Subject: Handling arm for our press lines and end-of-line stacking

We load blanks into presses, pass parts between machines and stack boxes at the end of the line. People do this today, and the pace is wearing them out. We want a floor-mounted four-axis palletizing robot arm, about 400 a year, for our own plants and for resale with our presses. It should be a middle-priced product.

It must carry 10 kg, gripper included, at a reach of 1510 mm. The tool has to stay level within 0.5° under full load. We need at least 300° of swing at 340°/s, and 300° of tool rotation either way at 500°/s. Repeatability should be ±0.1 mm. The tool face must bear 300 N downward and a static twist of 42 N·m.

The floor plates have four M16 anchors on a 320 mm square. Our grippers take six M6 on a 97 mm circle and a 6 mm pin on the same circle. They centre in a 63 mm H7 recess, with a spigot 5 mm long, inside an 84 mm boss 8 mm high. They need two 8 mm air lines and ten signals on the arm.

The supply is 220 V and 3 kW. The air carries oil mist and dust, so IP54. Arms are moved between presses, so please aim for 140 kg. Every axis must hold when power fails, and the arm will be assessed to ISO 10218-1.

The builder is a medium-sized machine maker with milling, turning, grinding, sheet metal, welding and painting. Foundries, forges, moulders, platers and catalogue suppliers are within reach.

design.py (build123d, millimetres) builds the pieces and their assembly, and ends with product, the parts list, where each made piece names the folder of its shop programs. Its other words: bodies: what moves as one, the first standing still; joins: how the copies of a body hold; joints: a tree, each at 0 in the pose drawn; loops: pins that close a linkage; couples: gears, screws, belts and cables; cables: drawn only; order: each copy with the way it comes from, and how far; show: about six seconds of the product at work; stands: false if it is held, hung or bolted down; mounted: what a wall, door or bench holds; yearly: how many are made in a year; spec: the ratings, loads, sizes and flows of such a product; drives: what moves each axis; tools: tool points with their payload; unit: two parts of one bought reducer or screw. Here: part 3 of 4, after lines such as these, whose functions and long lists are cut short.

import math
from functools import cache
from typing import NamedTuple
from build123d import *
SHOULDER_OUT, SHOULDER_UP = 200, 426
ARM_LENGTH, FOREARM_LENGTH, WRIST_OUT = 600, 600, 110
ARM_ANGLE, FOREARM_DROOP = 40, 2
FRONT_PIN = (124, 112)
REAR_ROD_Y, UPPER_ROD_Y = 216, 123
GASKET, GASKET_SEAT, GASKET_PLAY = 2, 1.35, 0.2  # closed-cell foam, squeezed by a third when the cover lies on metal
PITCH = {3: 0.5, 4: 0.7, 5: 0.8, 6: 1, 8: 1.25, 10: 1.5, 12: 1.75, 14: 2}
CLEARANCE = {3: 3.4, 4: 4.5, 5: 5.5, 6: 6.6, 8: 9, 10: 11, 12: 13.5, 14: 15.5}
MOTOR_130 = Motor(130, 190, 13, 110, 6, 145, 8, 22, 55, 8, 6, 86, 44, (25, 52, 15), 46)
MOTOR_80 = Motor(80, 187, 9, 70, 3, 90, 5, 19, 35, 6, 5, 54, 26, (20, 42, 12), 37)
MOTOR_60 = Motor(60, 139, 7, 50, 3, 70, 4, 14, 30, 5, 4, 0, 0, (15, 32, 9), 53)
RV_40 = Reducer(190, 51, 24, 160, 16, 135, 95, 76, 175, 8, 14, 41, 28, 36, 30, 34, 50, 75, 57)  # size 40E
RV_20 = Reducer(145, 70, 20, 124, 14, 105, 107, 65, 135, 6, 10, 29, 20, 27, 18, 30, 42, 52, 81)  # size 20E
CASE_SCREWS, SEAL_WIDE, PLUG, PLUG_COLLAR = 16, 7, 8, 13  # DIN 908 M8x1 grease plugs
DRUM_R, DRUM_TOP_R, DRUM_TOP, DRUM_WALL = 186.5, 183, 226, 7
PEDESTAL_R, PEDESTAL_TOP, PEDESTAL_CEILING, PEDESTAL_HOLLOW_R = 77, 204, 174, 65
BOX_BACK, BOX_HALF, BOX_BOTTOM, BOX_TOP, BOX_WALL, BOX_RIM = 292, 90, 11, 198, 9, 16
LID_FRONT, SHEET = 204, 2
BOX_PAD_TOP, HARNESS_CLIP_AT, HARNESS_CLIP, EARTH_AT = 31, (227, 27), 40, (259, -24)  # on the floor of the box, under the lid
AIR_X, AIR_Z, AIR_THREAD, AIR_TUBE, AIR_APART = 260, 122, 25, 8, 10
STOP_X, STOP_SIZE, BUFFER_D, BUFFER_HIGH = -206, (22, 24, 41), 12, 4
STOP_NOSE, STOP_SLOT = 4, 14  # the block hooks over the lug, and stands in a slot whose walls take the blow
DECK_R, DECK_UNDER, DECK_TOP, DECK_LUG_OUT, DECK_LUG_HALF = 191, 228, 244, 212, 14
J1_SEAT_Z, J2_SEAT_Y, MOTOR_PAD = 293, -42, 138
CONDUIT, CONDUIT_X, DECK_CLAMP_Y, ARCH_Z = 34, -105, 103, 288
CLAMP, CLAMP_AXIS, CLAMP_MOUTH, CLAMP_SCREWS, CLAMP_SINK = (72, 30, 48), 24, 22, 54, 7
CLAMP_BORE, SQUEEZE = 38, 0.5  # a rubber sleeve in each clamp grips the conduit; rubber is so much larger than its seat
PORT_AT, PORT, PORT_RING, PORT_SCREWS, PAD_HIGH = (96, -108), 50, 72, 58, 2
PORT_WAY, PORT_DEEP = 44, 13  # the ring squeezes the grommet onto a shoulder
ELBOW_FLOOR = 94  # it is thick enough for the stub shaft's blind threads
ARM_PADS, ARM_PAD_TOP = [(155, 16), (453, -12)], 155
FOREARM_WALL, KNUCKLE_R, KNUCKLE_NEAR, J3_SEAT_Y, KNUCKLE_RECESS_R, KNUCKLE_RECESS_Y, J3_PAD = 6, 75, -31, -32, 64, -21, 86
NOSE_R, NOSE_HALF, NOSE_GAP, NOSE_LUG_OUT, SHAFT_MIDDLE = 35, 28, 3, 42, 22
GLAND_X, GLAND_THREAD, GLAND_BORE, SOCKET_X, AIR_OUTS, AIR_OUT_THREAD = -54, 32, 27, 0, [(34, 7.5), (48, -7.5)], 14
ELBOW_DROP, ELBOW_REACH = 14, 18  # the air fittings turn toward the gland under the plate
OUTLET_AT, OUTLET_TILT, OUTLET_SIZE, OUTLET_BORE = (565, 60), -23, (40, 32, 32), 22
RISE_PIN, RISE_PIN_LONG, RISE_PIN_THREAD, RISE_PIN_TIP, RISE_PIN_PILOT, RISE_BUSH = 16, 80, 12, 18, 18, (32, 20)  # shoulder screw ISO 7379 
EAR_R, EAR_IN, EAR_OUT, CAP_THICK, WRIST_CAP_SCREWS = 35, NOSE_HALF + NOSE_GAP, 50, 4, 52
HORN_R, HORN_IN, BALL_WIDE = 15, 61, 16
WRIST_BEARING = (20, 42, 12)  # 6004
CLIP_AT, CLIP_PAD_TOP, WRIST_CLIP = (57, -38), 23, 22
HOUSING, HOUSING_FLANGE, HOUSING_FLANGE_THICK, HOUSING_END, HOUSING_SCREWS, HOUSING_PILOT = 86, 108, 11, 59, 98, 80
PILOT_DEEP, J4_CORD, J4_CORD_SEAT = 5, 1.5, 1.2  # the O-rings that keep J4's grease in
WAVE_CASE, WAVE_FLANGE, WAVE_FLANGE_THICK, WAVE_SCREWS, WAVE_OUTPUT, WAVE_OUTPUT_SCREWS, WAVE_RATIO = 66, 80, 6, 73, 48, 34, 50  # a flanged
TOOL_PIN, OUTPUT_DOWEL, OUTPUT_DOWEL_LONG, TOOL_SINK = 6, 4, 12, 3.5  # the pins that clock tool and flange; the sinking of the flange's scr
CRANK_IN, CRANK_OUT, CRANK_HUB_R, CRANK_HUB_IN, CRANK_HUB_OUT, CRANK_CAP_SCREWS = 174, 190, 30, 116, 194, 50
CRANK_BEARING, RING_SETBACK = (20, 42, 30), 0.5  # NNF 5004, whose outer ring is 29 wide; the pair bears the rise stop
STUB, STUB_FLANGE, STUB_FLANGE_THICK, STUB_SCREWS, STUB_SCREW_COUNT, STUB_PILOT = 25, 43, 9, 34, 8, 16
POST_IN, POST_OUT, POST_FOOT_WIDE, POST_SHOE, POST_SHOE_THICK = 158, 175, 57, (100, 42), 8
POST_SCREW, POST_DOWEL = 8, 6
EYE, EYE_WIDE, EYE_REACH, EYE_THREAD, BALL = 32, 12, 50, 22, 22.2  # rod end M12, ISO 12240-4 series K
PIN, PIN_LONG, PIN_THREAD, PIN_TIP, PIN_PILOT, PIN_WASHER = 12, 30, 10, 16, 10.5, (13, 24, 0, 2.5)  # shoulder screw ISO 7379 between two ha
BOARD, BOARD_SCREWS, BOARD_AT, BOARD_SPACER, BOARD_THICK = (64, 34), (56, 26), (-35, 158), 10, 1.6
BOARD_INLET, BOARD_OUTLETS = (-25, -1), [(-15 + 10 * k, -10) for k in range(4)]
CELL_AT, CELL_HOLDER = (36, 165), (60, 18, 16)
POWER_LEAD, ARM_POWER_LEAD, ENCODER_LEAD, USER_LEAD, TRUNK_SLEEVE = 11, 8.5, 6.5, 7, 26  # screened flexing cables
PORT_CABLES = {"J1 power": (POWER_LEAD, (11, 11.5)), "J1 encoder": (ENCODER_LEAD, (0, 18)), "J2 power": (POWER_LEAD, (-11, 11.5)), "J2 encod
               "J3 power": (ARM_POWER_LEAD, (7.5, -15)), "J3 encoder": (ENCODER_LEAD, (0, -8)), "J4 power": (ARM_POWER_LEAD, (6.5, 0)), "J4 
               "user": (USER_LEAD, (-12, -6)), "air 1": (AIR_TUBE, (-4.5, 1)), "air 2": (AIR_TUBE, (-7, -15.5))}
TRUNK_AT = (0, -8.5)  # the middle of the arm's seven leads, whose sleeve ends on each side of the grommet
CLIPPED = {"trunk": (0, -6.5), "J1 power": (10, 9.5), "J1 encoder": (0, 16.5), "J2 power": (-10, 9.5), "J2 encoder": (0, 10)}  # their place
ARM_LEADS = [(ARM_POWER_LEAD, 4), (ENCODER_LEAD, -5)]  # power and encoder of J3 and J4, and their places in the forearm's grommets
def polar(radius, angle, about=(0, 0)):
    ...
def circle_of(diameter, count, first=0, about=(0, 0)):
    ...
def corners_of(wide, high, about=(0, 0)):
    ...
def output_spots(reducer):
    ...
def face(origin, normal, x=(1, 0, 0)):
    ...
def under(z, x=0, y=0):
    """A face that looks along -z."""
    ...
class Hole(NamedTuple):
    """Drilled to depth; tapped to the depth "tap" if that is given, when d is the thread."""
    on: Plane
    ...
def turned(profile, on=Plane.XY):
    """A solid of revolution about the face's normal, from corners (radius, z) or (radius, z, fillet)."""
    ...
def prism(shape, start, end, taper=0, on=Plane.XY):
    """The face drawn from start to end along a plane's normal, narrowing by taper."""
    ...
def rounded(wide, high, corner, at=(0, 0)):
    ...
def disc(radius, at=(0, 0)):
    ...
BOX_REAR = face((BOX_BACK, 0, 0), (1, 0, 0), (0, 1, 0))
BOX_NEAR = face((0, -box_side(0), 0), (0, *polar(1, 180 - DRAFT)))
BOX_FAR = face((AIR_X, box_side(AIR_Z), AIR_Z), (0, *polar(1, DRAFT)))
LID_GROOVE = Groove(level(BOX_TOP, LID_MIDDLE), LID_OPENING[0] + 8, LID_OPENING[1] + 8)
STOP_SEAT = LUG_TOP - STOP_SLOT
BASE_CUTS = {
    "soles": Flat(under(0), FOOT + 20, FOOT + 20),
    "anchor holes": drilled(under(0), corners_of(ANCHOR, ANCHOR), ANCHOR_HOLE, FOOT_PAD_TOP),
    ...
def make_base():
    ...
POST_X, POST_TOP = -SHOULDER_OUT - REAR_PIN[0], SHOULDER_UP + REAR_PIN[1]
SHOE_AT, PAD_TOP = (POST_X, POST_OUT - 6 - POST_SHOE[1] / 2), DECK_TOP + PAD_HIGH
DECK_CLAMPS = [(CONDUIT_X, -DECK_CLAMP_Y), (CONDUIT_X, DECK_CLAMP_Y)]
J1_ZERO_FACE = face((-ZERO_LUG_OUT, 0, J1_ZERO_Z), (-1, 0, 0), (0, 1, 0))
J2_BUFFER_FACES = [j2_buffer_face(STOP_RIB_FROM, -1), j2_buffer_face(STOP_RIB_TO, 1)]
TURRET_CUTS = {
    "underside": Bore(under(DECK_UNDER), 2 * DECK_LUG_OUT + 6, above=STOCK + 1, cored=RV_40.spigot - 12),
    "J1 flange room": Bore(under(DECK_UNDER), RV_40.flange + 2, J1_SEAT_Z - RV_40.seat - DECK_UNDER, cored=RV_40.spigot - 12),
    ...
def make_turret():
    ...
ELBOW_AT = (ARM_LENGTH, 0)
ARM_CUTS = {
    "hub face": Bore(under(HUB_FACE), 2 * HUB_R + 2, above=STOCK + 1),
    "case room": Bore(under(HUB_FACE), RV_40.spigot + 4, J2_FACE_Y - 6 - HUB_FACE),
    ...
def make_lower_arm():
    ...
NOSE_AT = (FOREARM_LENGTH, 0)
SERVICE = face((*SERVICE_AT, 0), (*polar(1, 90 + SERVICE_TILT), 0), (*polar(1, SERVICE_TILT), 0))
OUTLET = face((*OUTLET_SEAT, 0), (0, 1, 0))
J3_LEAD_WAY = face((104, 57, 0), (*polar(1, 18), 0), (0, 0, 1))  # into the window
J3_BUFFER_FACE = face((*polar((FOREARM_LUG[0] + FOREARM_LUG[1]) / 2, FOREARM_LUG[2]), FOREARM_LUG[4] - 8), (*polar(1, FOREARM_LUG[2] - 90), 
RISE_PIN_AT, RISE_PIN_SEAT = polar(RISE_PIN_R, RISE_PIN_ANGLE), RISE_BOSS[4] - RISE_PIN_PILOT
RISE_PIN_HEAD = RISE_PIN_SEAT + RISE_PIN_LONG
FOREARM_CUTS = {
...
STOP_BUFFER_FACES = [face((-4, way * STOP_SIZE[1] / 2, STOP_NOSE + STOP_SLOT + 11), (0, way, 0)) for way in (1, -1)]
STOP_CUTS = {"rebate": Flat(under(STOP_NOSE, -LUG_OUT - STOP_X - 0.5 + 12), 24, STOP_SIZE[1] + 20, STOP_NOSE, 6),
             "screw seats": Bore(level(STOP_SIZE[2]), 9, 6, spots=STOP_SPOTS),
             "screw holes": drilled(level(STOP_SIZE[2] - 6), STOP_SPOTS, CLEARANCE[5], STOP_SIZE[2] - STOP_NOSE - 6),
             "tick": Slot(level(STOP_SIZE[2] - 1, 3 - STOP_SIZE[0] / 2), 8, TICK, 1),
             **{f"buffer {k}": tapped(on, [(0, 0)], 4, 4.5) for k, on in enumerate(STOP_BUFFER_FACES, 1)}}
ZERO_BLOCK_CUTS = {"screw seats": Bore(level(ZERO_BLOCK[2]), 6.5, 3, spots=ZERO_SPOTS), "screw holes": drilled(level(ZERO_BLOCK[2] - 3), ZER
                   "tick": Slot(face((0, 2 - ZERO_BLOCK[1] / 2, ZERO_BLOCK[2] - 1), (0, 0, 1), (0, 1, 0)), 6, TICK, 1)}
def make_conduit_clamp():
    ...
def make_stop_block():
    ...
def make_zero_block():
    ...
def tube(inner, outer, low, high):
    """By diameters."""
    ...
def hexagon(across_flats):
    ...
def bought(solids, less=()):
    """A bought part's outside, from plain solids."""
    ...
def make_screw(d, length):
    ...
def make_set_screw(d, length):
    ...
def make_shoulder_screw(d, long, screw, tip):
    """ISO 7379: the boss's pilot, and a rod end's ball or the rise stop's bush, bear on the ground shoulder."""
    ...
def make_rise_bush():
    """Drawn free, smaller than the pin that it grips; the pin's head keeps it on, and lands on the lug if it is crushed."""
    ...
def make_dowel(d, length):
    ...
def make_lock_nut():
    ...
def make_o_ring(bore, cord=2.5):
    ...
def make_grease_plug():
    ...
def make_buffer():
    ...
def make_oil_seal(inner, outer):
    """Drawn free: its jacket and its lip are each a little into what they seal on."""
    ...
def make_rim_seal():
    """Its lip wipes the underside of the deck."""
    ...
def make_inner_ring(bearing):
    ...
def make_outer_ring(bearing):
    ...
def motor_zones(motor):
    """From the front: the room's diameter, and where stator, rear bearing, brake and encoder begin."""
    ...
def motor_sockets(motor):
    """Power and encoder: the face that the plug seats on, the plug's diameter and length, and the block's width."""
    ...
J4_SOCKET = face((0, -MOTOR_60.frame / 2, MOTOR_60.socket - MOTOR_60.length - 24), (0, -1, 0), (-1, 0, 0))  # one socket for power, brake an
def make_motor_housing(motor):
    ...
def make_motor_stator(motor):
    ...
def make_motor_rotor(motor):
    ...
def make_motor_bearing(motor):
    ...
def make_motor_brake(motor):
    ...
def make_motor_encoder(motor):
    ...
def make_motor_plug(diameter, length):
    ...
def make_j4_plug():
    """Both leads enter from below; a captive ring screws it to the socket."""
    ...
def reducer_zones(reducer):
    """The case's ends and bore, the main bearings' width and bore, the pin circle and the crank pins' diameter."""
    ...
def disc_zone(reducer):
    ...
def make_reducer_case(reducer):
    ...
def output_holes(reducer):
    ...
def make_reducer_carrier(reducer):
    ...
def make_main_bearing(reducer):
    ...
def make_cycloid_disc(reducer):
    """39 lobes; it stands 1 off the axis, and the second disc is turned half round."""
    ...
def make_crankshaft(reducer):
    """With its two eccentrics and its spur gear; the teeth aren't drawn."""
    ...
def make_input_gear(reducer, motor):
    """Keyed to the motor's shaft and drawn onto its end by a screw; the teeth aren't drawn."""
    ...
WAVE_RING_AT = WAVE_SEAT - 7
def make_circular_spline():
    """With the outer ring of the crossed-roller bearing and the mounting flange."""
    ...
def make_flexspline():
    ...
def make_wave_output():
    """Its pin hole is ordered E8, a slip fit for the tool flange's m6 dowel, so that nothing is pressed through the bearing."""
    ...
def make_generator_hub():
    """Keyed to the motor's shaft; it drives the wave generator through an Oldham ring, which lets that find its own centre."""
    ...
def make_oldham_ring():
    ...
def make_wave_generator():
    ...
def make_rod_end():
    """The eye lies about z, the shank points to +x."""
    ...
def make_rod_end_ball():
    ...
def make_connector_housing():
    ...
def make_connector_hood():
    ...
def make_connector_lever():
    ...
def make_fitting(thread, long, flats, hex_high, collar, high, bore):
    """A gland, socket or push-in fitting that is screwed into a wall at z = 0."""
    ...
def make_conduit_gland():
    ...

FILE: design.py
def make_air_outlet():
    """A bulkhead elbow: it comes through the plate from below, and takes a tube at each end."""
    low, side = -SERVICE_THICK - ELBOW_DROP, Plane.YZ.shift_origin((0, 0, -SERVICE_THICK - ELBOW_DROP))
    return bought([tube(0, AIR_OUT_THREAD, -SERVICE_THICK, 9), tube(0, 11, 9, 12), tube(0, 17, -SERVICE_THICK - 4, -SERVICE_THICK), tube(0, 14, low - 6, -SERVICE_THICK - 4), prism(disc(6.5), -ELBOW_REACH, 0, on=side)],
                  [tube(0, AIR_TUBE, -6, 12), tube(0, 6, low, -6), prism(disc(AIR_TUBE / 2), -ELBOW_REACH, -3.5, on=side), prism(disc(2.8), -4, 0, on=side)])


def make_air_outlet_nut():
    return bought([prism(hexagon(17), 0, 5)], [tube(0, AIR_OUT_THREAD, 0, 5)])


def make_clamp_sleeve():
    """Drawn free: it is larger than its seat and smaller than the conduit, and its mouths flare."""
    half, r, bore = CLAMP[1] / 2, (CLAMP_BORE + SQUEEZE) / 2, CONDUIT / 2 - SQUEEZE
    return bought([turned([(r - 0.5, -half), (r, 1 - half), (r, half - 1), (r - 0.5, half), (bore + 1.5, half), (bore, half - 6), (bore, 6 - half), (bore + 1.5, -half)], Plane.XZ)])


def make_air_inlet():
    """A gland whose insert grips both air tubes."""
    return bought([make_fitting(AIR_THREAD, 8, 28, 9, 24, 12, 0)], [tube(0, AIR_TUBE, -8, 12).moved(Pos(0, way * AIR_APART / 2)) for way in (1, -1)])


def make_deck_grommet():
    """Each lead and tube has a hole of its own. Drawn free: 1 larger than the port and 1 taller, so that the ring squeezes it onto every lead."""
    return bought([turned([(0, -PORT_DEEP), (PORT / 2 - 1, -PORT_DEEP), (PORT / 2 + SQUEEZE, 2 - PORT_DEEP), (PORT / 2 + SQUEEZE, 2 * SQUEEZE), (0, 2 * SQUEEZE)]), tube(0, PORT_WAY, 0, DECK_RING.thick)],
                  [tube(0, d - SQUEEZE, -PORT_DEEP, 4).moved(Pos(*at)) for d, at in PORT_CABLES.values()])


def make_lead_grommet():
    """Drawn free, 1 larger than its cored hole."""
    r = OUTLET_BORE / 2
    return bought([turned([(0, -7), (r - 1, -7), (r + SQUEEZE, -5), (r + SQUEEZE, 0), (0, 0)])], [tube(0, d - SQUEEZE, -7, 0).moved(Pos(across, 0)) for d, across in ARM_LEADS])


def clip_eye(bore):
    return 0, -bore / 2 - 7, bore / 2 + 3.5


def make_cable_clip(bore):
    """It stands on z = 0 by its screw; the leads run along x."""
    ring, foot = Pos(*clip_eye(bore)) * Rot(0, 90, 0), 6 - clip_eye(bore)[1]
    return bought([tube(0, bore + 6, -9, 9).moved(ring), prism(rounded(18, foot, 2, (0, 6 - foot / 2)), 0, 2)], [tube(0, bore, -10, 10).moved(ring), tube(0, CLEARANCE[4], 0, 2)])


def make_cell():
    """IEC size 14505, lying in its holder."""
    return bought([tube(0, 14.5, -25.25, 25.25).moved(Pos(0, 0, CELL_HOLDER[2] - 7) * Rot(0, 90, 0))])


def make_cell_holder():
    long, wide, high = CELL_HOLDER
    spots = [(x - CELL_AT[0], y - CELL_AT[1]) for x, y in CELL_SCREWS]
    return bought([prism(rounded(long, wide, 2), 0, high - 5), prism(rounded(long, wide + 10, 2, (0, -5)), 0, 3)], [make_cell(), *(tube(0, CLEARANCE[3], 0, 3).moved(Pos(*at)) for at in spots)])


# ================================================================ Where the links stand
def link(at, angle):
    """A link's frame: x along it at that angle above +x, z along the robot's y."""
    return face((at[0], 0, at[1]), (0, 1, 0), (polar(1, angle)[0], 0, polar(1, angle)[1])).location


def point(place, x=0, y=0, z=0):
    return [round(v, 3) for v in (place * Pos(x, y, z)).position]


def heading(place, x, y, z):
    return [round(v, 5) for v in ((place * Pos(x, y, z)).position - place.position).normalized()]


J2_AT = (-SHOULDER_OUT, SHOULDER_UP)
J3_AT = polar(ARM_LENGTH, ARM_ANGLE, J2_AT)
WRIST_AT = polar(FOREARM_LENGTH, 180 + FOREARM_DROOP, J3_AT)
WORLD, FLIP = Location(), Rot(180, 0, 0)
ARM, FOREARM, CRANK, WRIST = link(J2_AT, ARM_ANGLE), link(J3_AT, 180 + FOREARM_DROOP), link(J3_AT, 180), link(WRIST_AT, 180)
POST = link((POST_X, PAD_TOP), 180)
J1_DRIVE = face((0, 0, J1_SEAT_Z), (0, 0, -1), (-1, 0, 0)).location
J2_DRIVE = link(J2_AT, 180) * Pos(0, 0, J2_SEAT_Y)
J3_DRIVE = FOREARM * Pos(0, 0, J3_SEAT_Y) * Rot(0, 0, 90)
J4_DRIVE = WRIST * face((WRIST_OUT, 0, 0), (0, -1, 0)).location
J2_OUTPUT, J3_OUTPUT = ARM * Pos(0, 0, J2_SEAT_Y), ARM * Pos(*ELBOW_AT, J3_SEAT_Y)
BIG_DRIVES, BIG_OUTPUTS = [J1_DRIVE, J2_DRIVE], [J1_DRIVE, J2_OUTPUT]
REAR_ROD = link((POST_X, POST_TOP), ARM_ANGLE) * Pos(0, 0, REAR_ROD_Y)
UPPER_ROD = link((J3_AT[0] - FRONT_PIN[0], J3_AT[1] + FRONT_PIN[1]), 180 + FOREARM_DROOP) * Pos(0, 0, UPPER_ROD_Y)
EYES = [rod * end for rod in (REAR_ROD, UPPER_ROD) for end in (WORLD, Pos(ARM_LENGTH, 0, 0) * Rot(0, 0, 180))]
PINS = [eye * turn * Pos(0, 0, BALL_WIDE / 2) for eye, turn in zip(EYES, (WORLD, WORLD, FLIP, WORLD))]
LOCK_NUTS = [eye * Pos(EYE_REACH, 0, 0) * Rot(0, 90, 0) for eye in EYES]
CLAMPS = [*(Pos(x, y, DECK_TOP) for x, y in DECK_CLAMPS), *(ARM * Pos(*at, ARM_PAD_TOP) * Rot(0, 0, 90) for at in ARM_PADS), CRANK * CRANK_TOP.location]
PLATE, SERVICE_TOP, STOP = BOX_REAR.location, FOREARM * SERVICE.offset(SERVICE_THICK).location, Pos(STOP_X, 0, STOP_SEAT - STOP_NOSE)
SOCKETS = [PLATE * Pos(*at, PLATE_THICK) for at in CONNECTORS]
BOARD_PLACE = PLATE * Pos(*BOARD_AT, PLATE_THICK - BOARD_SPACER) * Rot(0, 180, 0)
BATTERY_PLACE = PLATE * Pos(*CELL_AT, 0) * Rot(0, 180, 0)
EARS = [WRIST, WRIST * FLIP]
CLIP = WRIST * CUP_PLAN.location * Pos(*CLIP_SCREW, CLIP_PAD_TOP) * Rot(0, 0, 180)
ZERO_BLOCK_PLACE = J4_DRIVE * ZERO_FACE.location
BOX_CLIP, EARTH = Pos(*HARNESS_CLIP_AT, BOX_PAD_TOP), Pos(*EARTH_AT, BOX_PAD_TOP)
LEAD_GROMMETS = [FOREARM * J3_LEAD_WAY.location, FOREARM * OUTLET.location * Rot(0, 0, 90)]
CRANK_BEARINGS = [CRANK * Pos(0, 0, z) for z in (CRANK_SHOULDER, CRANK_BEARINGS_END - CRANK_BEARING[2])]
J4_RINGS = {"J4 reducer O-ring": WAVE_CASE - 2.5, "J4 housing O-ring": HOUSING_PILOT - 4}  # their bores
WASHER = {10: (10.5, 18, 0, 1.6), 14: (15, 24, 0, 2.5)}  # ISO 7092


def seats(place, holes, grip=0):
    return [place * seat for seat in holes.seats(grip)]


def motor_screws(drive, motor):
    return [drive * Pos(*at, -motor.flange) * FLIP for at in circle_of(motor.bolt_circle, 4, 45)]


def case_screws(drive, reducer):
    return [drive * Pos(*at, reducer.seat + reducer.flange_thick) for at in circle_of(reducer.bolt_circle, CASE_SCREWS, 180 / CASE_SCREWS)]


def motor_bearings(drive, motor):
    return [drive * Pos(0, 0, -z - motor.bearing[2]) for z in (3, motor_zones(motor)[2])]


def main_bearings(drive, reducer):
    return [drive * Pos(0, 0, z) for z in (reducer_zones(reducer)[0] + 3, disc_zone(reducer)[1])]


def discs(output, reducer):
    low, high = disc_zone(reducer)
    return [output * Pos(0, 0, low + 0.5), output * Pos(0, 0, (low + high) / 2 + 0.5) * Rot(0, 0, 180)]


def cranks(output, reducer):
    return [output * Pos(way * reducer.crank_out, 0, 0) for way in (1, -1)]


def copies(piece, places):
    return [place * piece for place in places]


if __name__ == "__main__":
    assembly = Compound(children=[
        WORLD * make_base(),  # Base-1
        WORLD * make_turret(),  # Turret-1
        ARM * make_lower_arm(),  # Lower arm-1
        FOREARM * make_forearm(),  # Forearm-1
        WRIST * make_wrist_body(),  # Wrist body-1
        CRANK * make_bell_crank(),  # Bell crank-1
        POST * make_anchor_post(),  # Anchor post-1
        *copies(make_motor_housing(MOTOR_130), BIG_DRIVES),  # Main motor housing
        *copies(make_motor_stator(MOTOR_130), BIG_DRIVES),  # Main motor stator
        *copies(make_motor_rotor(MOTOR_130), BIG_DRIVES),  # Main motor rotor
        *copies(make_motor_brake(MOTOR_130), BIG_DRIVES),  # Main motor brake
        *copies(make_motor_encoder(MOTOR_130), BIG_DRIVES),  # Main motor encoder
        *copies(make_motor_bearing(MOTOR_130), [p for d in BIG_DRIVES for p in motor_bearings(d, MOTOR_130)]),  # Main motor bearing
        *copies(make_motor_plug(*motor_sockets(MOTOR_130)[0][1:3]), [d * motor_sockets(MOTOR_130)[0][0].location for d in BIG_DRIVES]),  # Main power plug
        *copies(make_motor_plug(*motor_sockets(MOTOR_130)[1][1:3]), [d * motor_sockets(MOTOR_130)[1][0].location for d in BIG_DRIVES]),  # Main encoder plug
        *copies(make_screw(8, 25), [p for d in BIG_DRIVES for p in motor_screws(d, MOTOR_130)]),  # Main motor screw
        *copies(make_input_gear(RV_40, MOTOR_130), BIG_DRIVES),  # Main input gear
        *copies(make_screw(6, 25), [d * Pos(0, 0, MOTOR_130.shaft_long + 13) for d in BIG_DRIVES]),  # Main gear screw
        *copies(make_oil_seal(RV_40.sleeve, RV_40.seal), [d * Pos(0, 0, MOTOR_130.pilot_high + 1) for d in BIG_DRIVES]),  # Main input seal
        *copies(make_reducer_case(RV_40), BIG_DRIVES),  # Main reducer case
        *copies(make_reducer_carrier(RV_40), BIG_OUTPUTS),  # Main reducer carrier
        *copies(make_main_bearing(RV_40), [p for d in BIG_DRIVES for p in main_bearings(d, RV_40)]),  # Main reducer bearing
        *copies(make_cycloid_disc(RV_40), [p for d in BIG_OUTPUTS for p in discs(d, RV_40)]),  # Main cycloid disc
        *copies(make_crankshaft(RV_40), [p for d in BIG_OUTPUTS for p in cranks(d, RV_40)]),  # Main crankshaft
        *copies(make_oil_seal(RV_40.output, RV_40.spigot - 10), [d * Pos(0, 0, RV_40.face - 8) * FLIP for d in BIG_DRIVES]),  # Main output seal
        *copies(make_o_ring(RV_40.spigot - 4), [d * Pos(0, 0, RV_40.seat - 6) for d in BIG_DRIVES]),  # Main case O-ring
        *copies(make_o_ring(RV_40.output - 9.5), [d * Pos(0, 0, RV_40.face - 1) for d in BIG_OUTPUTS]),  # Main carrier O-ring
        *copies(make_screw(8, 40), [p for d in BIG_DRIVES for p in case_screws(d, RV_40)]),  # Main case screw
        *copies(make_screw(14, 40), seats(WORLD, Hole(under(PEDESTAL_CEILING), output_spots(RV_40), 14, 0)) + seats(ARM, ARM_CUTS["J2 bolts"], WASHER[14][3])),  # Main carrier bolt
        *copies(bought([tube(*WASHER[14])]), seats(ARM, ARM_CUTS["J2 bolts"])),  # J2 carrier washer
        J3_DRIVE * make_motor_housing(MOTOR_80),  # J3 motor housing-1
        J3_DRIVE * make_motor_stator(MOTOR_80),  # J3 motor stator-1
        J3_DRIVE * make_motor_rotor(MOTOR_80),  # J3 motor rotor-1
        J3_DRIVE * make_motor_brake(MOTOR_80),  # J3 motor brake-1
        J3_DRIVE * make_motor_encoder(MOTOR_80),  # J3 motor encoder-1
        *copies(make_motor_bearing(MOTOR_80), motor_bearings(J3_DRIVE, MOTOR_80)),  # J3 motor bearing
        J3_DRIVE * motor_sockets(MOTOR_80)[0][0].location * make_motor_plug(*motor_sockets(MOTOR_80)[0][1:3]),  # J3 power plug-1
        J3_DRIVE * motor_sockets(MOTOR_80)[1][0].location * make_motor_plug(*motor_sockets(MOTOR_80)[1][1:3]),  # J3 encoder plug-1
        *copies(make_screw(5, 16), motor_screws(J3_DRIVE, MOTOR_80)),  # J3 motor screw
        J3_DRIVE * make_input_gear(RV_20, MOTOR_80),  # J3 input gear-1
        J3_DRIVE * Pos(0, 0, MOTOR_80.shaft_long + 13) * make_screw(5, 25),  # J3 gear screw-1
        J3_DRIVE * Pos(0, 0, MOTOR_80.pilot_high + 1) * make_oil_seal(RV_20.sleeve, RV_20.seal),  # J3 input seal-1
        J3_DRIVE * make_reducer_case(RV_20),  # J3 reducer case-1
        J3_OUTPUT * make_reducer_carrier(RV_20),  # J3 reducer carrier-1
        *copies(make_main_bearing(RV_20), main_bearings(J3_DRIVE, RV_20)),  # J3 reducer bearing
        *copies(make_cycloid_disc(RV_20), discs(J3_OUTPUT, RV_20)),  # J3 cycloid disc
        *copies(make_crankshaft(RV_20), cranks(J3_OUTPUT, RV_20)),  # J3 crankshaft
        J3_DRIVE * Pos(0, 0, RV_20.face - 8) * FLIP * make_oil_seal(RV_20.output, RV_20.spigot - 10),  # J3 output seal-1
        J3_DRIVE * Pos(0, 0, RV_20.seat - 6) * make_o_ring(RV_20.spigot - 4),  # J3 case O-ring-1
        J3_OUTPUT * Pos(0, 0, RV_20.face - 1) * make_o_ring(RV_20.output - 9.5),  # J3 carrier O-ring-1
        *copies(make_screw(6, 35), case_screws(J3_DRIVE, RV_20)),  # J3 case screw
        *copies(make_screw(10, 35), seats(ARM, ARM_CUTS["J3 bolts"], WASHER[10][3])),  # J3 carrier bolt
        *copies(bought([tube(*WASHER[10])]), seats(ARM, ARM_CUTS["J3 bolts"])),  # J3 carrier washer

        J4_DRIVE * make_motor_housing(MOTOR_60),  # J4 motor housing-1
        J4_DRIVE * make_motor_stator(MOTOR_60),  # J4 motor stator-1
        J4_DRIVE * make_motor_rotor(MOTOR_60),  # J4 motor rotor-1
        J4_DRIVE * make_motor_brake(MOTOR_60),  # J4 motor brake-1
        J4_DRIVE * make_motor_encoder(MOTOR_60),  # J4 motor encoder-1
        *copies(make_motor_bearing(MOTOR_60), motor_bearings(J4_DRIVE, MOTOR_60)),  # J4 motor bearing
        *copies(make_screw(4, 16), motor_screws(J4_DRIVE, MOTOR_60)),  # J4 motor screw
        J4_DRIVE * J4_SOCKET.location * make_j4_plug(),  # J4 motor plug-1
        J4_DRIVE * make_generator_hub(),  # Generator hub-1
        J4_DRIVE * make_oldham_ring(),  # Oldham ring-1
        J4_DRIVE * make_wave_generator(),  # Wave generator-1
        J4_DRIVE * Pos(0, 0, MOTOR_60.shaft_long + 3) * make_screw(4, 12),  # Generator screw-1
        J4_DRIVE * make_circular_spline(),  # Circular spline-1
        J4_DRIVE * make_flexspline(),  # Flexspline-1
        J4_DRIVE * make_wave_output(),  # Wave output hub-1
        J4_DRIVE * Pos(0, 0, WAVE_RING_AT) * make_o_ring(J4_RINGS["J4 reducer O-ring"], J4_CORD),  # J4 reducer O-ring-1
        J4_DRIVE * make_j4_housing(),  # J4 housing-1
        J4_DRIVE * Pos(0, 0, PILOT_END - J4_CORD_SEAT / 2) * make_o_ring(J4_RINGS["J4 housing O-ring"], J4_CORD),  # J4 housing O-ring-1
        *copies(make_screw(4, 18), [J4_DRIVE * Pos(*at, HOUSING_STEP) for at in circle_of(HOUSING_SCREWS, 10)]),  # J4 housing screw
        *copies(make_screw(3, 12), seats(J4_DRIVE, J4_HOUSING.cuts["reducer screws"], WAVE_FLANGE_THICK)),  # J4 reducer screw
        J4_DRIVE * make_tool_flange(),  # Tool flange-1
        *copies(make_screw(5, 12), seats(J4_DRIVE, TOOL_FLANGE.cuts["output holes"])),  # Tool flange screw
        J4_DRIVE * Pos(*OUTPUT_DOWEL_AT, TOOL_FLOOR - OUTPUT_DOWEL_LONG) * make_dowel(OUTPUT_DOWEL, OUTPUT_DOWEL_LONG),  # Output dowel-1
        ZERO_BLOCK_PLACE * make_zero_block(),  # Zero block-1
        *copies(make_screw(3, 14), seats(ZERO_BLOCK_PLACE, ZERO_BLOCK_CUTS["screw holes"])),  # Zero block screw
        *copies(make_zero_plate(), [J4_DRIVE * TOOL_ZERO_FACE.location, J1_ZERO_FACE.location]),  # Zero plate
        *copies(make_screw(3, 6), seats(J4_DRIVE, TOOL_FLANGE.cuts["zero screws"], SHEET) + seats(WORLD, TURRET_CUTS["zero screws"], SHEET)),  # Zero plate screw
        FOREARM * Pos(*NOSE_AT) * make_wrist_shaft(),  # Wrist shaft-1
        FOREARM * Pos(FOREARM_LENGTH, -SHAFT_FLAT - 20, 0) * Rot(90, 0, 0) * make_set_screw(8, 20),  # Shaft set screw-1
        *copies(make_wrist_spacer(), [ear * Pos(0, 0, NOSE_HALF) for ear in EARS]),  # Wrist spacer
        *copies(make_inner_ring(WRIST_BEARING), [ear * Pos(0, 0, WRIST_SEAT) for ear in EARS]),  # Wrist bearing inner
        *copies(make_outer_ring(WRIST_BEARING), [ear * Pos(0, 0, WRIST_SEAT) for ear in EARS]),  # Wrist bearing outer
        *copies(make_wrist_cap(), [ear * Pos(0, 0, EAR_OUT) for ear in EARS]),  # Wrist cap
        *copies(make_screw(4, 12), [p for ear in EARS for p in seats(ear * Pos(0, 0, EAR_OUT), WRIST_CAP.cuts["screw holes"])]),  # Wrist cap screw
        ARM * Pos(*ELBOW_AT, ELBOW_FLOOR) * make_stub_shaft(),  # Stub shaft-1
        *copies(make_screw(5, 20), seats(ARM, ARM_CUTS["stub screws"], STUB_FLANGE_THICK)),  # Stub screw
        *copies(make_inner_ring(CRANK_BEARING), CRANK_BEARINGS),  # Crank bearing inner
        *copies(make_outer_ring((*CRANK_BEARING[:2], CRANK_BEARING[2] - 2 * RING_SETBACK)), [place * Pos(0, 0, RING_SETBACK) for place in CRANK_BEARINGS]),  # Crank bearing outer
        CRANK_BEARINGS[0] * Pos(0, 0, CRANK_BEARING[2]) * make_inner_spacer(),  # Inner spacer-1
        CRANK_BEARINGS[0] * Pos(0, 0, CRANK_BEARING[2] - RING_SETBACK) * make_outer_spacer(),  # Outer spacer-1
        CRANK * Pos(0, 0, CRANK_BEARINGS_END) * make_shaft_washer(),  # Shaft washer-1
        CRANK * Pos(0, 0, CRANK_BEARINGS_END + 3) * make_screw(6, 16),  # Stub end screw-1
        CRANK * Pos(0, 0, CRANK_HUB_OUT) * make_crank_cap(),  # Crank cap-1
        *copies(make_screw(3, 10), seats(CRANK, CRANK_CUTS["cap screws"], CAP_THICK)),  # Crank cap screw
        *copies(make_screw(POST_SCREW, 25), seats(WORLD, TURRET_CUTS["shoe screws"], POST_SHOE_THICK)),  # Post screw
        *copies(make_dowel(POST_DOWEL, 16), seats(WORLD, TURRET_CUTS["shoe dowels"], -7)),  # Post dowel
        *copies(make_tie_rod(), [rod * Pos(ARM_LENGTH / 2, 0, 0) * Rot(0, 90, 0) * Rot(0, 0, 90) for rod in (REAR_ROD, UPPER_ROD)]),  # Tie rod
        *copies(make_rod_end(), EYES[::2]),  # Rod end
        *copies(make_rod_end_ball(), EYES[::2]),  # Rod end ball
        *copies(make_lock_nut(), LOCK_NUTS[::2]),  # Lock nut
        *copies(make_rod_end(), EYES[1::2]),  # Left-hand rod end
        *copies(make_rod_end_ball(), EYES[1::2]),  # Left-hand rod end ball
        *copies(make_lock_nut(), LOCK_NUTS[1::2]),  # Left-hand lock nut
        *copies(bought([tube(*PIN_WASHER)]), PINS + [pin * Pos(0, 0, -BALL_WIDE) * FLIP for pin in PINS]),  # Pin washer
        *copies(make_shoulder_screw(PIN, PIN_LONG, PIN_THREAD, PIN_TIP), [pin * Pos(0, 0, PIN_WASHER[3]) for pin in PINS]),  # Pin screw
        *copies(make_conduit_clamp(), CLAMPS[:1] + CLAMPS[2:]),  # Conduit clamp
        CLAMPS[1] * make_conduit_clamp(),  # Light conduit clamp-1
        *copies(make_clamp_sleeve(), [clamp * Pos(0, 0, CLAMP_AXIS) for clamp in CLAMPS]),  # Clamp sleeve
        *copies(make_screw(6, 50), [p for clamp in CLAMPS for p in seats(clamp, CLAMP_CUTS["screw holes"])]),  # Clamp screw
        *copies(make_grease_plug(), seats(WORLD, TURRET_CUTS["J1 grease ports"]) + seats(WORLD, TURRET_CUTS["J2 grease ports"]) + seats(FOREARM, FOREARM_CUTS["grease ports"])),  # Grease plug
        *copies(make_grease_plug(), seats(ARM, ARM_CUTS["grease port"]) + seats(ARM, ARM_CUTS["drain"]) + seats(WORLD, BASE_CUTS["drain"])),  # Grease plug
        Pos(0, 0, DRUM_TOP) * make_rim_seal(),  # Rim seal-1
        STOP * make_stop_block(),  # Stop block-1
        *copies(make_screw(5, 40), seats(STOP, STOP_CUTS["screw holes"])),  # Stop screw
        *copies(make_buffer(), [*(STOP * on.location for on in STOP_BUFFER_FACES), J2_BUFFER_FACES[0].location, FOREARM * J3_BUFFER_FACE.location, J2_BUFFER_FACES[1].location]),  # Buffer
        FOREARM * Pos(*RISE_PIN_AT, RISE_PIN_HEAD) * make_shoulder_screw(RISE_PIN, RISE_PIN_LONG, RISE_PIN_THREAD, RISE_PIN_TIP),  # Rise stop pin-1
        FOREARM * Pos(*RISE_PIN_AT, RISE_PIN_HEAD) * make_rise_bush(),  # Rise stop bush-1
        LID_GROOVE.on.offset(-GASKET_SEAT).location * make_lid_gasket(),  # Lid gasket-1
        Pos(0, 0, BOX_TOP) * make_box_lid(),  # Box lid-1
        *copies(make_screw(4, 8), seats(WORLD, BASE_CUTS["lid screws"], SHEET)),  # Lid screw
        PLATE * make_connector_plate(),  # Connector plate-1
        PLATE * PLATE_GROOVE.on.offset(-GASKET_SEAT).location * make_plate_gasket(),  # Plate gasket-1
        *copies(make_screw(4, 12), seats(WORLD, BASE_CUTS["plate screws"], PLATE_THICK)),  # Plate screw
        *copies(make_connector_housing(), SOCKETS),  # Connector housing
        *copies(make_connector_hood(), SOCKETS),  # Connector hood
        *copies(make_connector_lever(), [socket * Rot(0, 0, turn) for socket in SOCKETS for turn in (0, 180)]),  # Connector lever
        *copies(make_screw(4, 8), seats(PLATE, CONNECTOR_PLATE.cuts["connector screws"], 4)),  # Connector screw
        EARTH * bought([tube(5.3, 10, 0, 1)]),  # Earth washer-1
        EARTH * Pos(0, 0, 1) * bought([tube(5.3, 10, 0, 1), prism(rounded(5, 14, 1, (0, -10)), 0, 1)]),  # Earth lug-1
        EARTH * Pos(0, 0, 2) * make_screw(5, 8),  # Earth screw-1
        BOX_CLIP * make_cable_clip(HARNESS_CLIP),  # Harness clip-1
        *copies(bought([tube(3, 4.2, 0, BOARD_SPACER)]), [seat * FLIP for seat in seats(PLATE, CONNECTOR_PLATE.cuts["spacers"])]),  # Board spacer
        BOARD_PLACE * make_battery_board(),  # Battery board-1
        *copies(make_screw(3, 6), [BOARD_PLACE * Pos(*at, BOARD_THICK) for at in corners_of(*BOARD_SCREWS)]),  # Board screw
        BATTERY_PLACE * make_cell_holder(),  # Cell holder-1
        BATTERY_PLACE * make_cell(),  # Lithium cell-1
        *copies(make_screw(3, 6), [PLATE * Pos(*at, -3) * FLIP for at in CELL_SCREWS]),  # Holder screw
        BOX_NEAR.location * make_rating_plate(),  # Rating plate-1
        *copies(make_screw(3, 6), seats(WORLD, BASE_CUTS["rating screws"], 1)),  # Rating screw
        BOX_FAR.location * make_air_inlet(),  # Air inlet-1
        Pos(*PORT_AT, PAD_TOP) * make_deck_grommet(),  # Deck grommet-1
        Pos(*PORT_AT, PAD_TOP) * make_deck_ring(),  # Deck ring-1
        *copies(make_screw(4, 10), seats(WORLD, TURRET_CUTS["port screws"], DECK_RING.thick)),  # Deck ring screw
        FOREARM * SERVICE.location * make_service_plate(),  # Service plate-1
        FOREARM * SERVICE.location * SERVICE_GROOVE.on.offset(-GASKET_SEAT).location * make_service_gasket(),  # Service gasket-1
        *copies(make_lead_grommet(), LEAD_GROMMETS),  # Lead grommet
        *copies(make_screw(4, 14), seats(FOREARM, FOREARM_CUTS["service screws"], SERVICE_THICK)),  # Service screw
        SERVICE_TOP * Pos(GLAND_X, 0, 0) * make_conduit_gland(),  # Conduit gland-1
        SERVICE_TOP * Pos(SOCKET_X, 0, 0) * make_fitting(16, SERVICE_THICK, 20, 3, 19, 11, 0),  # User socket-1
        *copies(make_air_outlet(), [SERVICE_TOP * Pos(*at) for at in AIR_OUTS]),  # Air outlet
        *copies(make_air_outlet_nut(), [SERVICE_TOP * Pos(*at) for at in AIR_OUTS]),  # Air outlet nut
        CLIP * make_cable_clip(WRIST_CLIP),  # Cable clip-1
        *copies(make_screw(4, 8), [clip * Pos(0, 0, 2) for clip in (CLIP, BOX_CLIP)]),  # Clip screw
    ])


# ================================================================ The product
def each(name, last=1, first=1):
    return [f"{name}-{k}" for k in range(first, last + 1)]


def made(name, material, finish, **more):
    return {name: {"folder": name.lower().replace(" ", "_"), "material": material, "finish": finish, **more}}


def unit(kind, parts):
    """The parts of one bought unit: name, then grams, finish and threads."""
    return {name: {"bought": kind, "grams": grams, "finish": finish, **({"threads": more[0]} if more else {})} for name, (grams, finish, *more) in parts.items()}


def thread(male, d, pitch, start, end, **hand):
    return [{"male": male, "d": d, "pitch": pitch, "from": tuple(start), "to": tuple(end), **hand}]


def threads_of(cuts):
    return [t for feature in cuts.values() if isinstance(feature, Hole) for t in feature.threads()]


def motor_pieces(name, kind, motor, grams):
    sockets = [t for on, plug, *_ in (motor_sockets(motor) if motor.cap else []) for t in thread(True, plug - 6, 1, on.origin, on.offset(8).origin)]
    sockets = sockets or thread(True, 14, 1, J4_SOCKET.origin, J4_SOCKET.offset(6).origin)
    parts = {"housing": (0.27, BLACK, sockets), "stator": (0.37, "copper"), "brake": (0.12, "blackened steel"), "encoder": (0.02, "dark grey plastic"), "bearing": (0.015, "steel"),
             "rotor": (0.19, "steel", thread(False, motor.end_screw, PITCH[motor.end_screw], (0, 0, motor.shaft_long), (0, 0, motor.shaft_long - 15)))}
    return unit(kind, {f"{name} motor {part}": (round(share * grams), *rest) for part, (share, *rest) in parts.items()})


def plug_pieces(name, motor):
    return {f"{name} {kind} plug": {"bought": f"keyed circular angle plug M{plug - 6}x1, {poles}", "grams": round(plug ** 2 / 18), "finish": BLACK, "threads": thread(False, plug - 6, 1, (0, 0, 0), (0, 0, 8))}
            for (kind, poles), (_, plug, *_) in zip((("power", "6 poles 30 A 500 V"), ("encoder", "7 poles 5 A")), motor_sockets(motor))}


def reducer_pieces(name, kind, reducer, grams):
    parts = {"reducer case": (0.3, "steel"), "reducer carrier": (0.4, "steel", output_holes(reducer).threads()), "reducer bearing": (0.04, "steel"), "cycloid disc": (0.06, "steel"),
             "crankshaft": (0.03, "steel"), "input gear": (0.035, "steel")}
    return {**unit(kind, {f"{name} {part}": (round(share * grams), *rest) for part, (share, *rest) in parts.items()}),
            f"{name} output seal": {"bought": kind, "material": "rubber NBR", "finish": "black rubber", "grams": round(0.0025 * grams)},
            f"{name} input seal": {"bought": f"radial shaft seal {reducer.sleeve}x{reducer.seal}x{SEAL_WIDE}", "material": "rubber FKM", "finish": "black rubber", "grams": 12},
            f"{name} case O-ring": {"bought": f"ORING {reducer.spigot - 4}x2.5", "material": "rubber NBR"}, f"{name} carrier O-ring": {"bought": f"ORING {reducer.output - 9.5}x2.5", "material": "rubber NBR"}}


def motor_still(name, k=1):
    return [f"{name} motor {part}-{k}" for part in ("housing", "stator", "brake", "encoder")] + each(f"{name} motor bearing", 2 * k, 2 * k - 1)


def case_side(name, k=1):
    return [f"{name} {part}-{k}" for part in ("reducer case", "output seal")] + each(f"{name} reducer bearing", 2 * k, 2 * k - 1)


def carrier_side(name, k=1):
    return [f"{name} reducer carrier-{k}"] + each(f"{name} cycloid disc", 2 * k, 2 * k - 1) + each(f"{name} crankshaft", 2 * k, 2 * k - 1)


def rotor_side(name, k=1):
    return [f"{name} {part}-{k}" for part in ("motor rotor", "input gear", "gear screw")]


def drive_side(name, k=1):
    """All that goes with the link that carries motor and case."""
    return (motor_still(name, k) + case_side(name, k) + each(f"{name} case screw", CASE_SCREWS * k, CASE_SCREWS * (k - 1) + 1) + each(f"{name} motor screw", 4 * k, 4 * k - 3)
            + [f"{name} {part}-{k}" for part in ("power plug", "encoder plug", "input seal", "case O-ring")])


def put(what, place=WORLD, way=(0, 0, 1), travel=60):
    return {"put": [what] if isinstance(what, str) else what, "from": heading(place, *way), "travel": travel}


def group(name, first, *steps):
    return {"group": name, "steps": [{"put": [first] if isinstance(first, str) else first}, *steps]}


def fit_reducer(name, k, drive):
    return [group(f"{name} reducer {k}", case_side(name, k) + carrier_side(name, k), put(f"{name} case O-ring-{k}", drive, DOWN), put(f"{name} carrier O-ring-{k}", drive)),
            put(f"@{name} reducer {k}", drive, travel=90), put(each(f"{name} case screw", CASE_SCREWS * k, CASE_SCREWS * (k - 1) + 1), drive)]


def fit_motor(name, k, drive, plugs):
    return [put(f"{name} input seal-{k}", drive, DOWN), put(plugs, drive, DOWN),
            group(f"{name} motor {k}", motor_still(name, k) + [f"{name} motor rotor-{k}"], put(f"{name} input gear-{k}", drive), put(f"{name} gear screw-{k}", drive)),
            put(f"@{name} motor {k}", drive, DOWN, 180), put(each(f"{name} motor screw", 4 * k, 4 * k - 3), drive, DOWN, 220),
            put([f"{name} power plug-{k}", f"{name} encoder plug-{k}"], drive, (0, -1, 0), 20)]


def rod_end(k, end):
    """The eye, ball and lock nut at one end of a rod; the second end is left-handed."""
    return [f"{'Left-hand ' + part.lower() if end else part}-{k}" for part in ("Rod end", "Rod end ball", "Lock nut")]


def rod_side(k):
    return [f"Tie rod-{k}", *(part for end in (0, 1) for part in rod_end(k, end)[::2])]


def pin_side(n):
    """What the n-th pin clamps to its boss."""
    return [rod_end((n + 1) // 2, 1 - n % 2)[1], f"Pin washer-{n}", f"Pin washer-{n + 4}", f"Pin screw-{n}"]


def fit_rod(k, rod):
    return group(f"rod {k}", f"Tie rod-{k}", *(put(what, rod, (2 * end - 1, 0, 0)) for end in (0, 1) for what in (rod_end(k, end)[2], rod_end(k, end)[:2])))


def fit_clamp(name, k):
    return group(f"clamp {k}", name, put(f"Clamp sleeve-{k}", CLAMPS[k - 1], (0, -1, 0), 40))


def fit_pin(n):
    return [put(f"{part}-{n}", PINS[n - 1], travel=55) for part in ("Pin washer", "Pin screw")]


def hinge(name, on, moves, place, limits=None):
    return {"name": name, "type": "hinge", "on": on, "moves": moves, "at": point(place), "axis": heading(place, 0, 0, 1), **({"range": limits} if limits else {})}


def via(body, place, at, way):
    """A station of a cable: the body that holds it, the point and the cable's direction."""
    return [body, point(place, *at), heading(place, *way)]


def backward(route):
    return [[body, at, [-v for v in way]] for body, at, way in route[::-1]]


def strand(route, across, u, v):
    """A lead that keeps its place (u, v) in a bundle; "across" is the direction of u at the first station."""
    across, before, stations = Vector(across), Vector(route[0][2]), []
    for body, at, way in route:
        turn = before.cross(Vector(way))
        if turn.length > 1e-6:
            across = across.rotate(Axis((0, 0, 0), turn), before.get_angle(Vector(way)))
        before = Vector(way)
        stations.append([body, [round(c, 2) for c in Vector(at) + across * u + before.cross(across) * v], way])
    return stations


def lead(d, stations, finish="black rubber"):
    return {"d": d, "finish": finish, "through": stations}


DOWN = (0, 0, -1)
PAINT, BLACK, IRON, CAST_ALLOY, BAR_ALLOY = "#dcdcdc paint", "#1c1c1c paint", "cast iron", "aluminium A356", "aluminium 6061-T6"

# Screws are class 12.9, zinc-flake coated, and set with a locking compound that also seals their holes; this compound is left out
SCREWS = {"Main motor screw": "M8x25", "Main gear screw": "M6x25", "Main case screw": "M8x40", "Main carrier bolt": "M14x40", "J3 motor screw": "M5x16", "J3 gear screw": "M5x25", "J3 case screw": "M6x35",
          "J3 carrier bolt": "M10x35", "J4 motor screw": "M4x16", "Generator screw": "M4x12", "J4 housing screw": "M4x18", "J4 reducer screw": "M3x12", "Tool flange screw": "M5x12", "Zero block screw": "M3x14",
          "Zero plate screw": "M3x6", "Wrist cap screw": "M4x12", "Stub screw": "M5x20", "Stub end screw": "M6x16", "Crank cap screw": "M3x10", "Post screw": f"M{POST_SCREW}x25",
          "Clamp screw": "M6x50", "Stop screw": "M5x40", "Lid screw": "M4x8", "Plate screw": "M4x12", "Connector screw": "M4x8", "Earth screw": "M5x8", "Board screw": "M3x6", "Holder screw": "M3x6",
          "Rating screw": "M3x6", "Deck ring screw": "M4x10", "Service screw": "M4x14", "Clip screw": "M4x8"}
GENERATOR = ["Generator hub-1", "Oldham ring-1", "Wave generator-1"]
J2_POSE, J3_POSE = ARM_ANGLE - 180, 180 - ARM_ANGLE + FOREARM_DROOP
FORWARD = Rot(180, 0, 0)  # J2 and J3 count positive as the arm dips forward
# Supply: the cabinet (220 V, 15 A, 3 kW), with its breaker and fuses, is left out; two cables of 3 m end in the hoods on the rear box.
#   Power connector, 16 A a pole: U V W PE from four servo stages, in screened flexing cables (J1, J2: 10.5 A rated, 27 A peak for 1 s, two poles a phase, 4 x 1.5 mm2;
#     J3: 4.5 A and 13 A, 4 x 0.75 mm2; J4: 1.6 A and 5 A, 4 x 0.5 mm2), and in the same jackets a screened pair for each brake (24 V, 2.5 A in all, one output a brake).
#   Signal connector: for each encoder a screened cable with 5 V 0.15 A, a serial pair and 3.6 V from the battery board; twelve user lines of 24 V 2 A.
#   Stop circuit: the buttons of cabinet and pendant and the gate switch open two channels, which take the torque off and let the brakes fall in.
#   Earth: PE goes from the power connector to its housing and plate, to a screw of its own in the base, and through each power lead to its motor and that motor's link.
UP, AHEAD, BACK = (0, 0, 1), (1, 0, 0), (-1, 0, 0)
LOOP_R, LOOP_LOW, LOOP_DIP, LOOP_HIGH, LOOP_TURN = 132, 46, 156, 200, -200
COIL_R, TUBE_BEND = 45, 3 * AIR_TUBE
PORT_PLACE, POWER_INSERT, SIGNAL_INSERT = Pos(*PORT_AT, PAD_TOP), *(socket * Pos(0, 0, -14) for socket in SOCKETS)
GLAND = SERVICE_TOP * Pos(GLAND_X, 0, 0)
# The trunk is a loose braided sleeve; its leads' places in the forearm's gland
IN_TRUNK = {"J3 encoder": (0, 0), **{name: polar(8, angle) for name, angle in (("user", 0), ("air 1", 58), ("J4 power", 122), ("J4 encoder", 180), ("J3 power", -122), ("air 2", -58))}}
BASE_LOOP = [via("turret", PORT_PLACE, (0, 0, DECK_RING.thick), DOWN), via("turret", PORT_PLACE, (0, 0, -PORT_DEEP), DOWN),
             *(via("turret", Rot(0, 0, angle), (LOOP_R, 0, z), (0, -1, 0)) for angle, z in ((-86, LOOP_DIP), (LOOP_TURN + 35, LOOP_HIGH))),
             via("turret", Rot(0, 0, LOOP_TURN), (LOOP_R, 0, (LOOP_LOW + LOOP_HIGH) / 2), DOWN),
             *(via("base", Rot(0, 0, angle), (LOOP_R, 0, LOOP_LOW), (0, 1, 0)) for angle in (LOOP_TURN + 35, -125, -85, -48)), via("base", WORLD, (142, -36, 51), (1, 1, 0)),
             *(via("base", BOX_CLIP, (end, *clip_eye(HARNESS_CLIP)[1:]), AHEAD) for end in (-9, 9))]
DECK_RUN = [via("turret", WORLD, (66, -152, 316), (-0.65, -0.6, 0.45)), via("turret", WORLD, (-10, -192, 318), (-0.9, -0.2, -0.35)), via("turret", WORLD, (-80, -174, 284), (-0.65, 0.65, -0.4))]
UNDER_ARCH = [via("turret", WORLD, (CONDUIT_X - out, y, z), (0, 1, rise)) for out, y, z, rise in ((2, -44, ARCH_Z - 10, 0.48), (3, 0, ARCH_Z, 0), (2, 44, ARCH_Z - 10, -0.48))]
# Every clamp grips the conduit, and each of its three free spans holds the slack for its own joint: 400 long for a gap of 327 at most, 325 for 250, and 430 for 260.
# It bends on 60 or more as it lies here, seven diameters of its thickest lead, and the last span on 72 or more at every tilt of the forearm.
SHOULDER_BOW = [via("turret", WORLD, (-134, 211, 279), (-0.4, 0.8, 0.45)), via("turret", WORLD, (-161, 259, 357), (-0.1, 0.05, 1)), via("lower arm", ARM, (53, 21, 222), (0.7, -0.25, -0.65))]
ELBOW_BOW = [via("lower arm", ARM, (535, -26, 221), (0.45, -0.35, 1)), via("lower arm", ARM, (571, -60, 275), (1, -0.8, 0.65)), via("crank", CRANK, (24, 100, 266), (-0.9, 0.9, -1))]
FOREARM_ARCH = [via("crank", CRANK, (-44, 130, 93), (-1, 0.35, -0.55)), via("forearm", FOREARM, (-65, 215, 2), (0.8, 0.55, -0.6)), via("forearm", FOREARM, (60, 178, -8), (0.45, -1, 0.4))]


def in_clamp(body, k, way=1):
    return [via(body, CLAMPS[k - 1], (0, way * end * CLAMP[1] / 2, CLAMP_AXIS), (0, way, 0)) for end in (-1, 1)]


CONDUIT_RUN = [*in_clamp("turret", 1), *UNDER_ARCH, *in_clamp("turret", 2), *SHOULDER_BOW, *in_clamp("lower arm", 3, -1), *in_clamp("lower arm", 4, -1),
               *ELBOW_BOW, *in_clamp("crank", 5), *FOREARM_ARCH, via("forearm", GLAND, (0, 0, 28), DOWN), via("forearm", GLAND, (0, 0, 8), DOWN)]


def in_loop(name, at):
    """From its place in the harness clip to its place in the deck grommet."""
    loose, clipped = (strand(BASE_LOOP, AHEAD, u, -v) for u, v in (at, CLIPPED[name]))
    return backward(loose[:-2] + clipped[-2:])


TRUNK, TRUNK_PORT = in_loop("trunk", TRUNK_AT) + DECK_RUN + CONDUIT_RUN, len(BASE_LOOP) - 2


def in_trunk(name):
    """From the harness clip to the gland on the forearm; it leaves the bundle for its own hole in the deck grommet."""
    route = backward(strand(backward(TRUNK), heading(GLAND, *AHEAD), *IN_TRUNK[name]))
    hole = [via("turret", PORT_PLACE, (*PORT_CABLES[name][1], z), UP) for z in (-PORT_DEEP, DECK_RING.thick)]
    return route[:TRUNK_PORT] + hole + route[TRUNK_PORT + 2:]


def from_insert(insert, at, onward):
    """The leads make one turn in the box, side by side, which lets the connector plate be drawn off."""
    (_, y, z), (x, clip_y, clip_z) = point(insert, *at), onward[0][1]
    r = point(BOX_CLIP, *clip_eye(HARNESS_CLIP))[2] + COIL_R - clip_z
    across = clip_y - y
    coil = [((x + 10, y, z), BACK), ((x - r, y + 0.35 * across, (z + clip_z) / 2 + r), (0, across / 130, 1)), ((x, y + 0.85 * across, clip_z + 2 * r), (1, across / 200, 0)), ((x + min(r, 49), clip_y, clip_z + r), DOWN)]
    return [via("base", insert, (*at, 0), DOWN), *(via("base", WORLD, *station) for station in coil), *onward]


def from_air_inlet(way, onward):
    x, y, z = onward[0][1]
    return [*(via("base", BOX_FAR.location, (0, way * AIR_APART / 2, out), DOWN) for out in (12, -8)), via("base", WORLD, (x + COIL_R - 8, y + 42, z + 58 - 8 * way), (0, -1, -0.6)), *onward]


def into_plug(body, drive, motor, k, way):
    """Into the side of an angle plug; the direction counts in the plug's frame."""
    on, plug, long, _ = motor_sockets(motor)[k]
    return via(body, drive * on.location, Vector(0, 0, 0.72 * long) - Vector(way) * (plug / 2 - 2), way)


def in_forearm(*stations):
    return [via("forearm", FOREARM, *station) for station in stations]


def to_j3(k, inside, *outside):
    """Power (0) or encoder (1), out through the window."""
    return [*in_forearm(inside), via("forearm", LEAD_GROMMETS[0], (ARM_LEADS[k][1], 0, -3.5), UP), *in_forearm(*outside), into_plug("forearm", J3_DRIVE, MOTOR_80, k, (0, -1, 0))]


def to_j4(k, inside):
    """Behind the window and along the belly; a free loop of 450 beside the wrist pivot bends on 7.5 diameters or more at every tilt of the forearm."""
    belly = in_forearm(((100, 24, -10), (1, -0.7, 0.1)), ((150, 22, 0), (1, 0.35, 0)), ((240, 44, 0), (1, 0.1, 0)), ((340, 46, 0), (1, -0.05, 0)), ((526, 13, 0), (1, -0.1, 0)))
    outlet = [via("forearm", LEAD_GROMMETS[1], (0, 0, z), UP) for z in (-10, -3.5)]
    bow = [*in_forearm(((556, 84, 4), (-0.45, 1.25, 0.3)), ((512, 165, -57), (-0.1, 0.1, -0.9)), ((550, 95, -140), (0.55, -0.8, 0.1))),
           via("wrist", WRIST, (-8, 45, -86), (0.35, -0.15, 1.05)), via("wrist", CLIP, clip_eye(WRIST_CLIP), BACK)]
    side, across = ARM_LEADS[k][1], heading(LEAD_GROMMETS[1], *AHEAD)
    return [*in_forearm(inside), *backward(strand(backward(belly + outlet), across, side, 0)), *strand(outlet[1:] + bow, across, side, 0)[1:],
            via("wrist", J4_DRIVE * J4_SOCKET.location, (side, -24, 6.5), (0, 1, 0))]


def to_elbow(name, at):
    """An air tube begins its bend in the gland and runs level under the plate."""
    (x, y), low = IN_TRUNK[name], -SERVICE_THICK - ELBOW_DROP
    return [via("forearm", GLAND, (x, y, low + TUBE_BEND), DOWN), via("forearm", GLAND, (x + TUBE_BEND, at[1], low), AHEAD), via("forearm", SERVICE_TOP, (at[0] - 4, at[1], low), AHEAD)]


def to_socket():
    x = GLAND_X + IN_TRUNK["user"][0]
    r = (SOCKET_X - x) / 2
    return [via("forearm", SERVICE_TOP, at, way) for at, way in (((x, 0, -2), DOWN), ((x + r, 0, -2 - r), AHEAD), ((SOCKET_X, 0, -SERVICE_THICK), (0.2, 0, 1)))]


def on_deck(name, drive, k, way, *stations):
    return in_loop(name, PORT_CABLES[name][1]) + [via("turret", WORLD, *station) for station in stations] + [into_plug("turret", drive, MOTOR_130, k, way)]


# Conduit and the trunk's two sleeves; power and encoder of J1 to J4
CABLES = [
    lead(CONDUIT, CONDUIT_RUN),
    *(lead(TRUNK_SLEEVE, run, "light grey rubber") for run in (TRUNK[:TRUNK_PORT], DECK_RUN + CONDUIT_RUN[:2])),
    lead(POWER_LEAD, from_insert(POWER_INSERT, (7, -20), on_deck("J1 power", J1_DRIVE, 0, (0, -1, 0), ((62, -100, 335), (-1, 0, 0.7))))),
    lead(ENCODER_LEAD, from_insert(SIGNAL_INSERT, (-7, -26), on_deck("J1 encoder", J1_DRIVE, 1, (1, 0, 0), ((76, -80, 345), (-0.25, 0.05, 1)), ((48, -74, 470), (-0.1, 0, 1))))),
    lead(POWER_LEAD, from_insert(POWER_INSERT, (-7, -30), on_deck("J2 power", J2_DRIVE, 0, (1, 0, 0), ((40, -118, 296), (-1, -0.4, 0.3)), ((-70, -160, 322), (-1, -0.4, 0.1))))),
    lead(ENCODER_LEAD, from_insert(SIGNAL_INSERT, (7, -26), on_deck("J2 encoder", J2_DRIVE, 1, (1, 0, 0), ((62, -112, 312), (-0.9, -0.4, 0.6)), ((-70, -215, 352), (-1, -0.7, 0))))),
    lead(ARM_POWER_LEAD, from_insert(POWER_INSERT, (-7, -14), in_trunk("J3 power") + to_j3(0, ((66, 78, 4), (0.1, -1, 0)), ((131, 52, -29), (-0.15, -0.4, -1)), ((87, 16, -127), (-0.35, -0.3, -1))))),
    lead(ENCODER_LEAD, from_insert(SIGNAL_INSERT, (-7, -14), in_trunk("J3 encoder") + to_j3(1, ((73, 76, -4), (0, -1, -0.1)), ((122, 60, -34), (-0.2, -0.2, -1)), ((88, 33, -128), (-0.2, -0.2, -1))))),
    lead(ARM_POWER_LEAD, from_insert(POWER_INSERT, (7, -32), in_trunk("J4 power") + to_j4(0, ((78, 85, -10), (0.35, -1, -0.05))))),
    lead(ENCODER_LEAD, from_insert(SIGNAL_INSERT, (7, -14), in_trunk("J4 encoder") + to_j4(1, ((71, 68, -10), (0.4, -1, 0))))),
    lead(USER_LEAD, from_insert(SIGNAL_INSERT, (0, -3), in_trunk("user") + to_socket())),
    *(lead(AIR_TUBE, from_air_inlet(way, in_trunk(name) + to_elbow(name, at)), "blue plastic") for name, way, at in zip(("air 1", "air 2"), (1, -1), AIR_OUTS)),
    lead(3.5, [via("base", POWER_INSERT, (-10, 30, 0), DOWN), via("base", EARTH, (0, -46, 40), DOWN), via("base", EARTH, (0, -16, 3), (0, 1, -0.3))], "green plastic"),
    *(lead(1.5, [via("base", BATTERY_PLACE, (CELL_HOLDER[0] / 2, 2.5 * pole, 8), AHEAD), via("base", BOARD_PLACE, (BOARD_INLET[0] - 12, BOARD_INLET[1] + 2.5 * pole, 22), AHEAD),
                 via("base", BOARD_PLACE, (BOARD_INLET[0], BOARD_INLET[1] + 2.5 * pole, 9), DOWN)], colour) for pole, colour in ((1, "red plastic"), (0, "black plastic"))),
    *(lead(2.5, [via("base", BOARD_PLACE, (*at, 9), UP), via("base", PLATE, (10, 128 - 3 * k, -46), (1, -0.5, 0)), via("base", SIGNAL_INSERT, (6 * k - 9, 33, 0), UP)]) for k, at in enumerate(BOARD_OUTLETS)),
]
product = {
    "name": "Four-axis palletizing robot",
    "yearly": 400,
    "pieces": {
        **made("Base", IRON, PAINT, threads=threads_of(BASE_CUTS)),
        **made("Turret", CAST_ALLOY, PAINT, threads=threads_of(TURRET_CUTS)),
        **made("Lower arm", CAST_ALLOY, PAINT),
        **made("Forearm", CAST_ALLOY, PAINT),
        **made("Wrist body", CAST_ALLOY, PAINT),
        **made("Bell crank", CAST_ALLOY, "aluminium"),
        **made("Anchor post", "alloy steel 42CrMo4", "zinc steel"),
        **made("J4 housing", BAR_ALLOY, PAINT),
        **made("Tool flange", "steel C45", "blackened steel"),
        **made("Wrist shaft", "alloy steel 42CrMo4", "steel"),
        **made("Wrist spacer", "steel C45", "blackened steel"),
        **made("Wrist cap", BAR_ALLOY, PAINT),
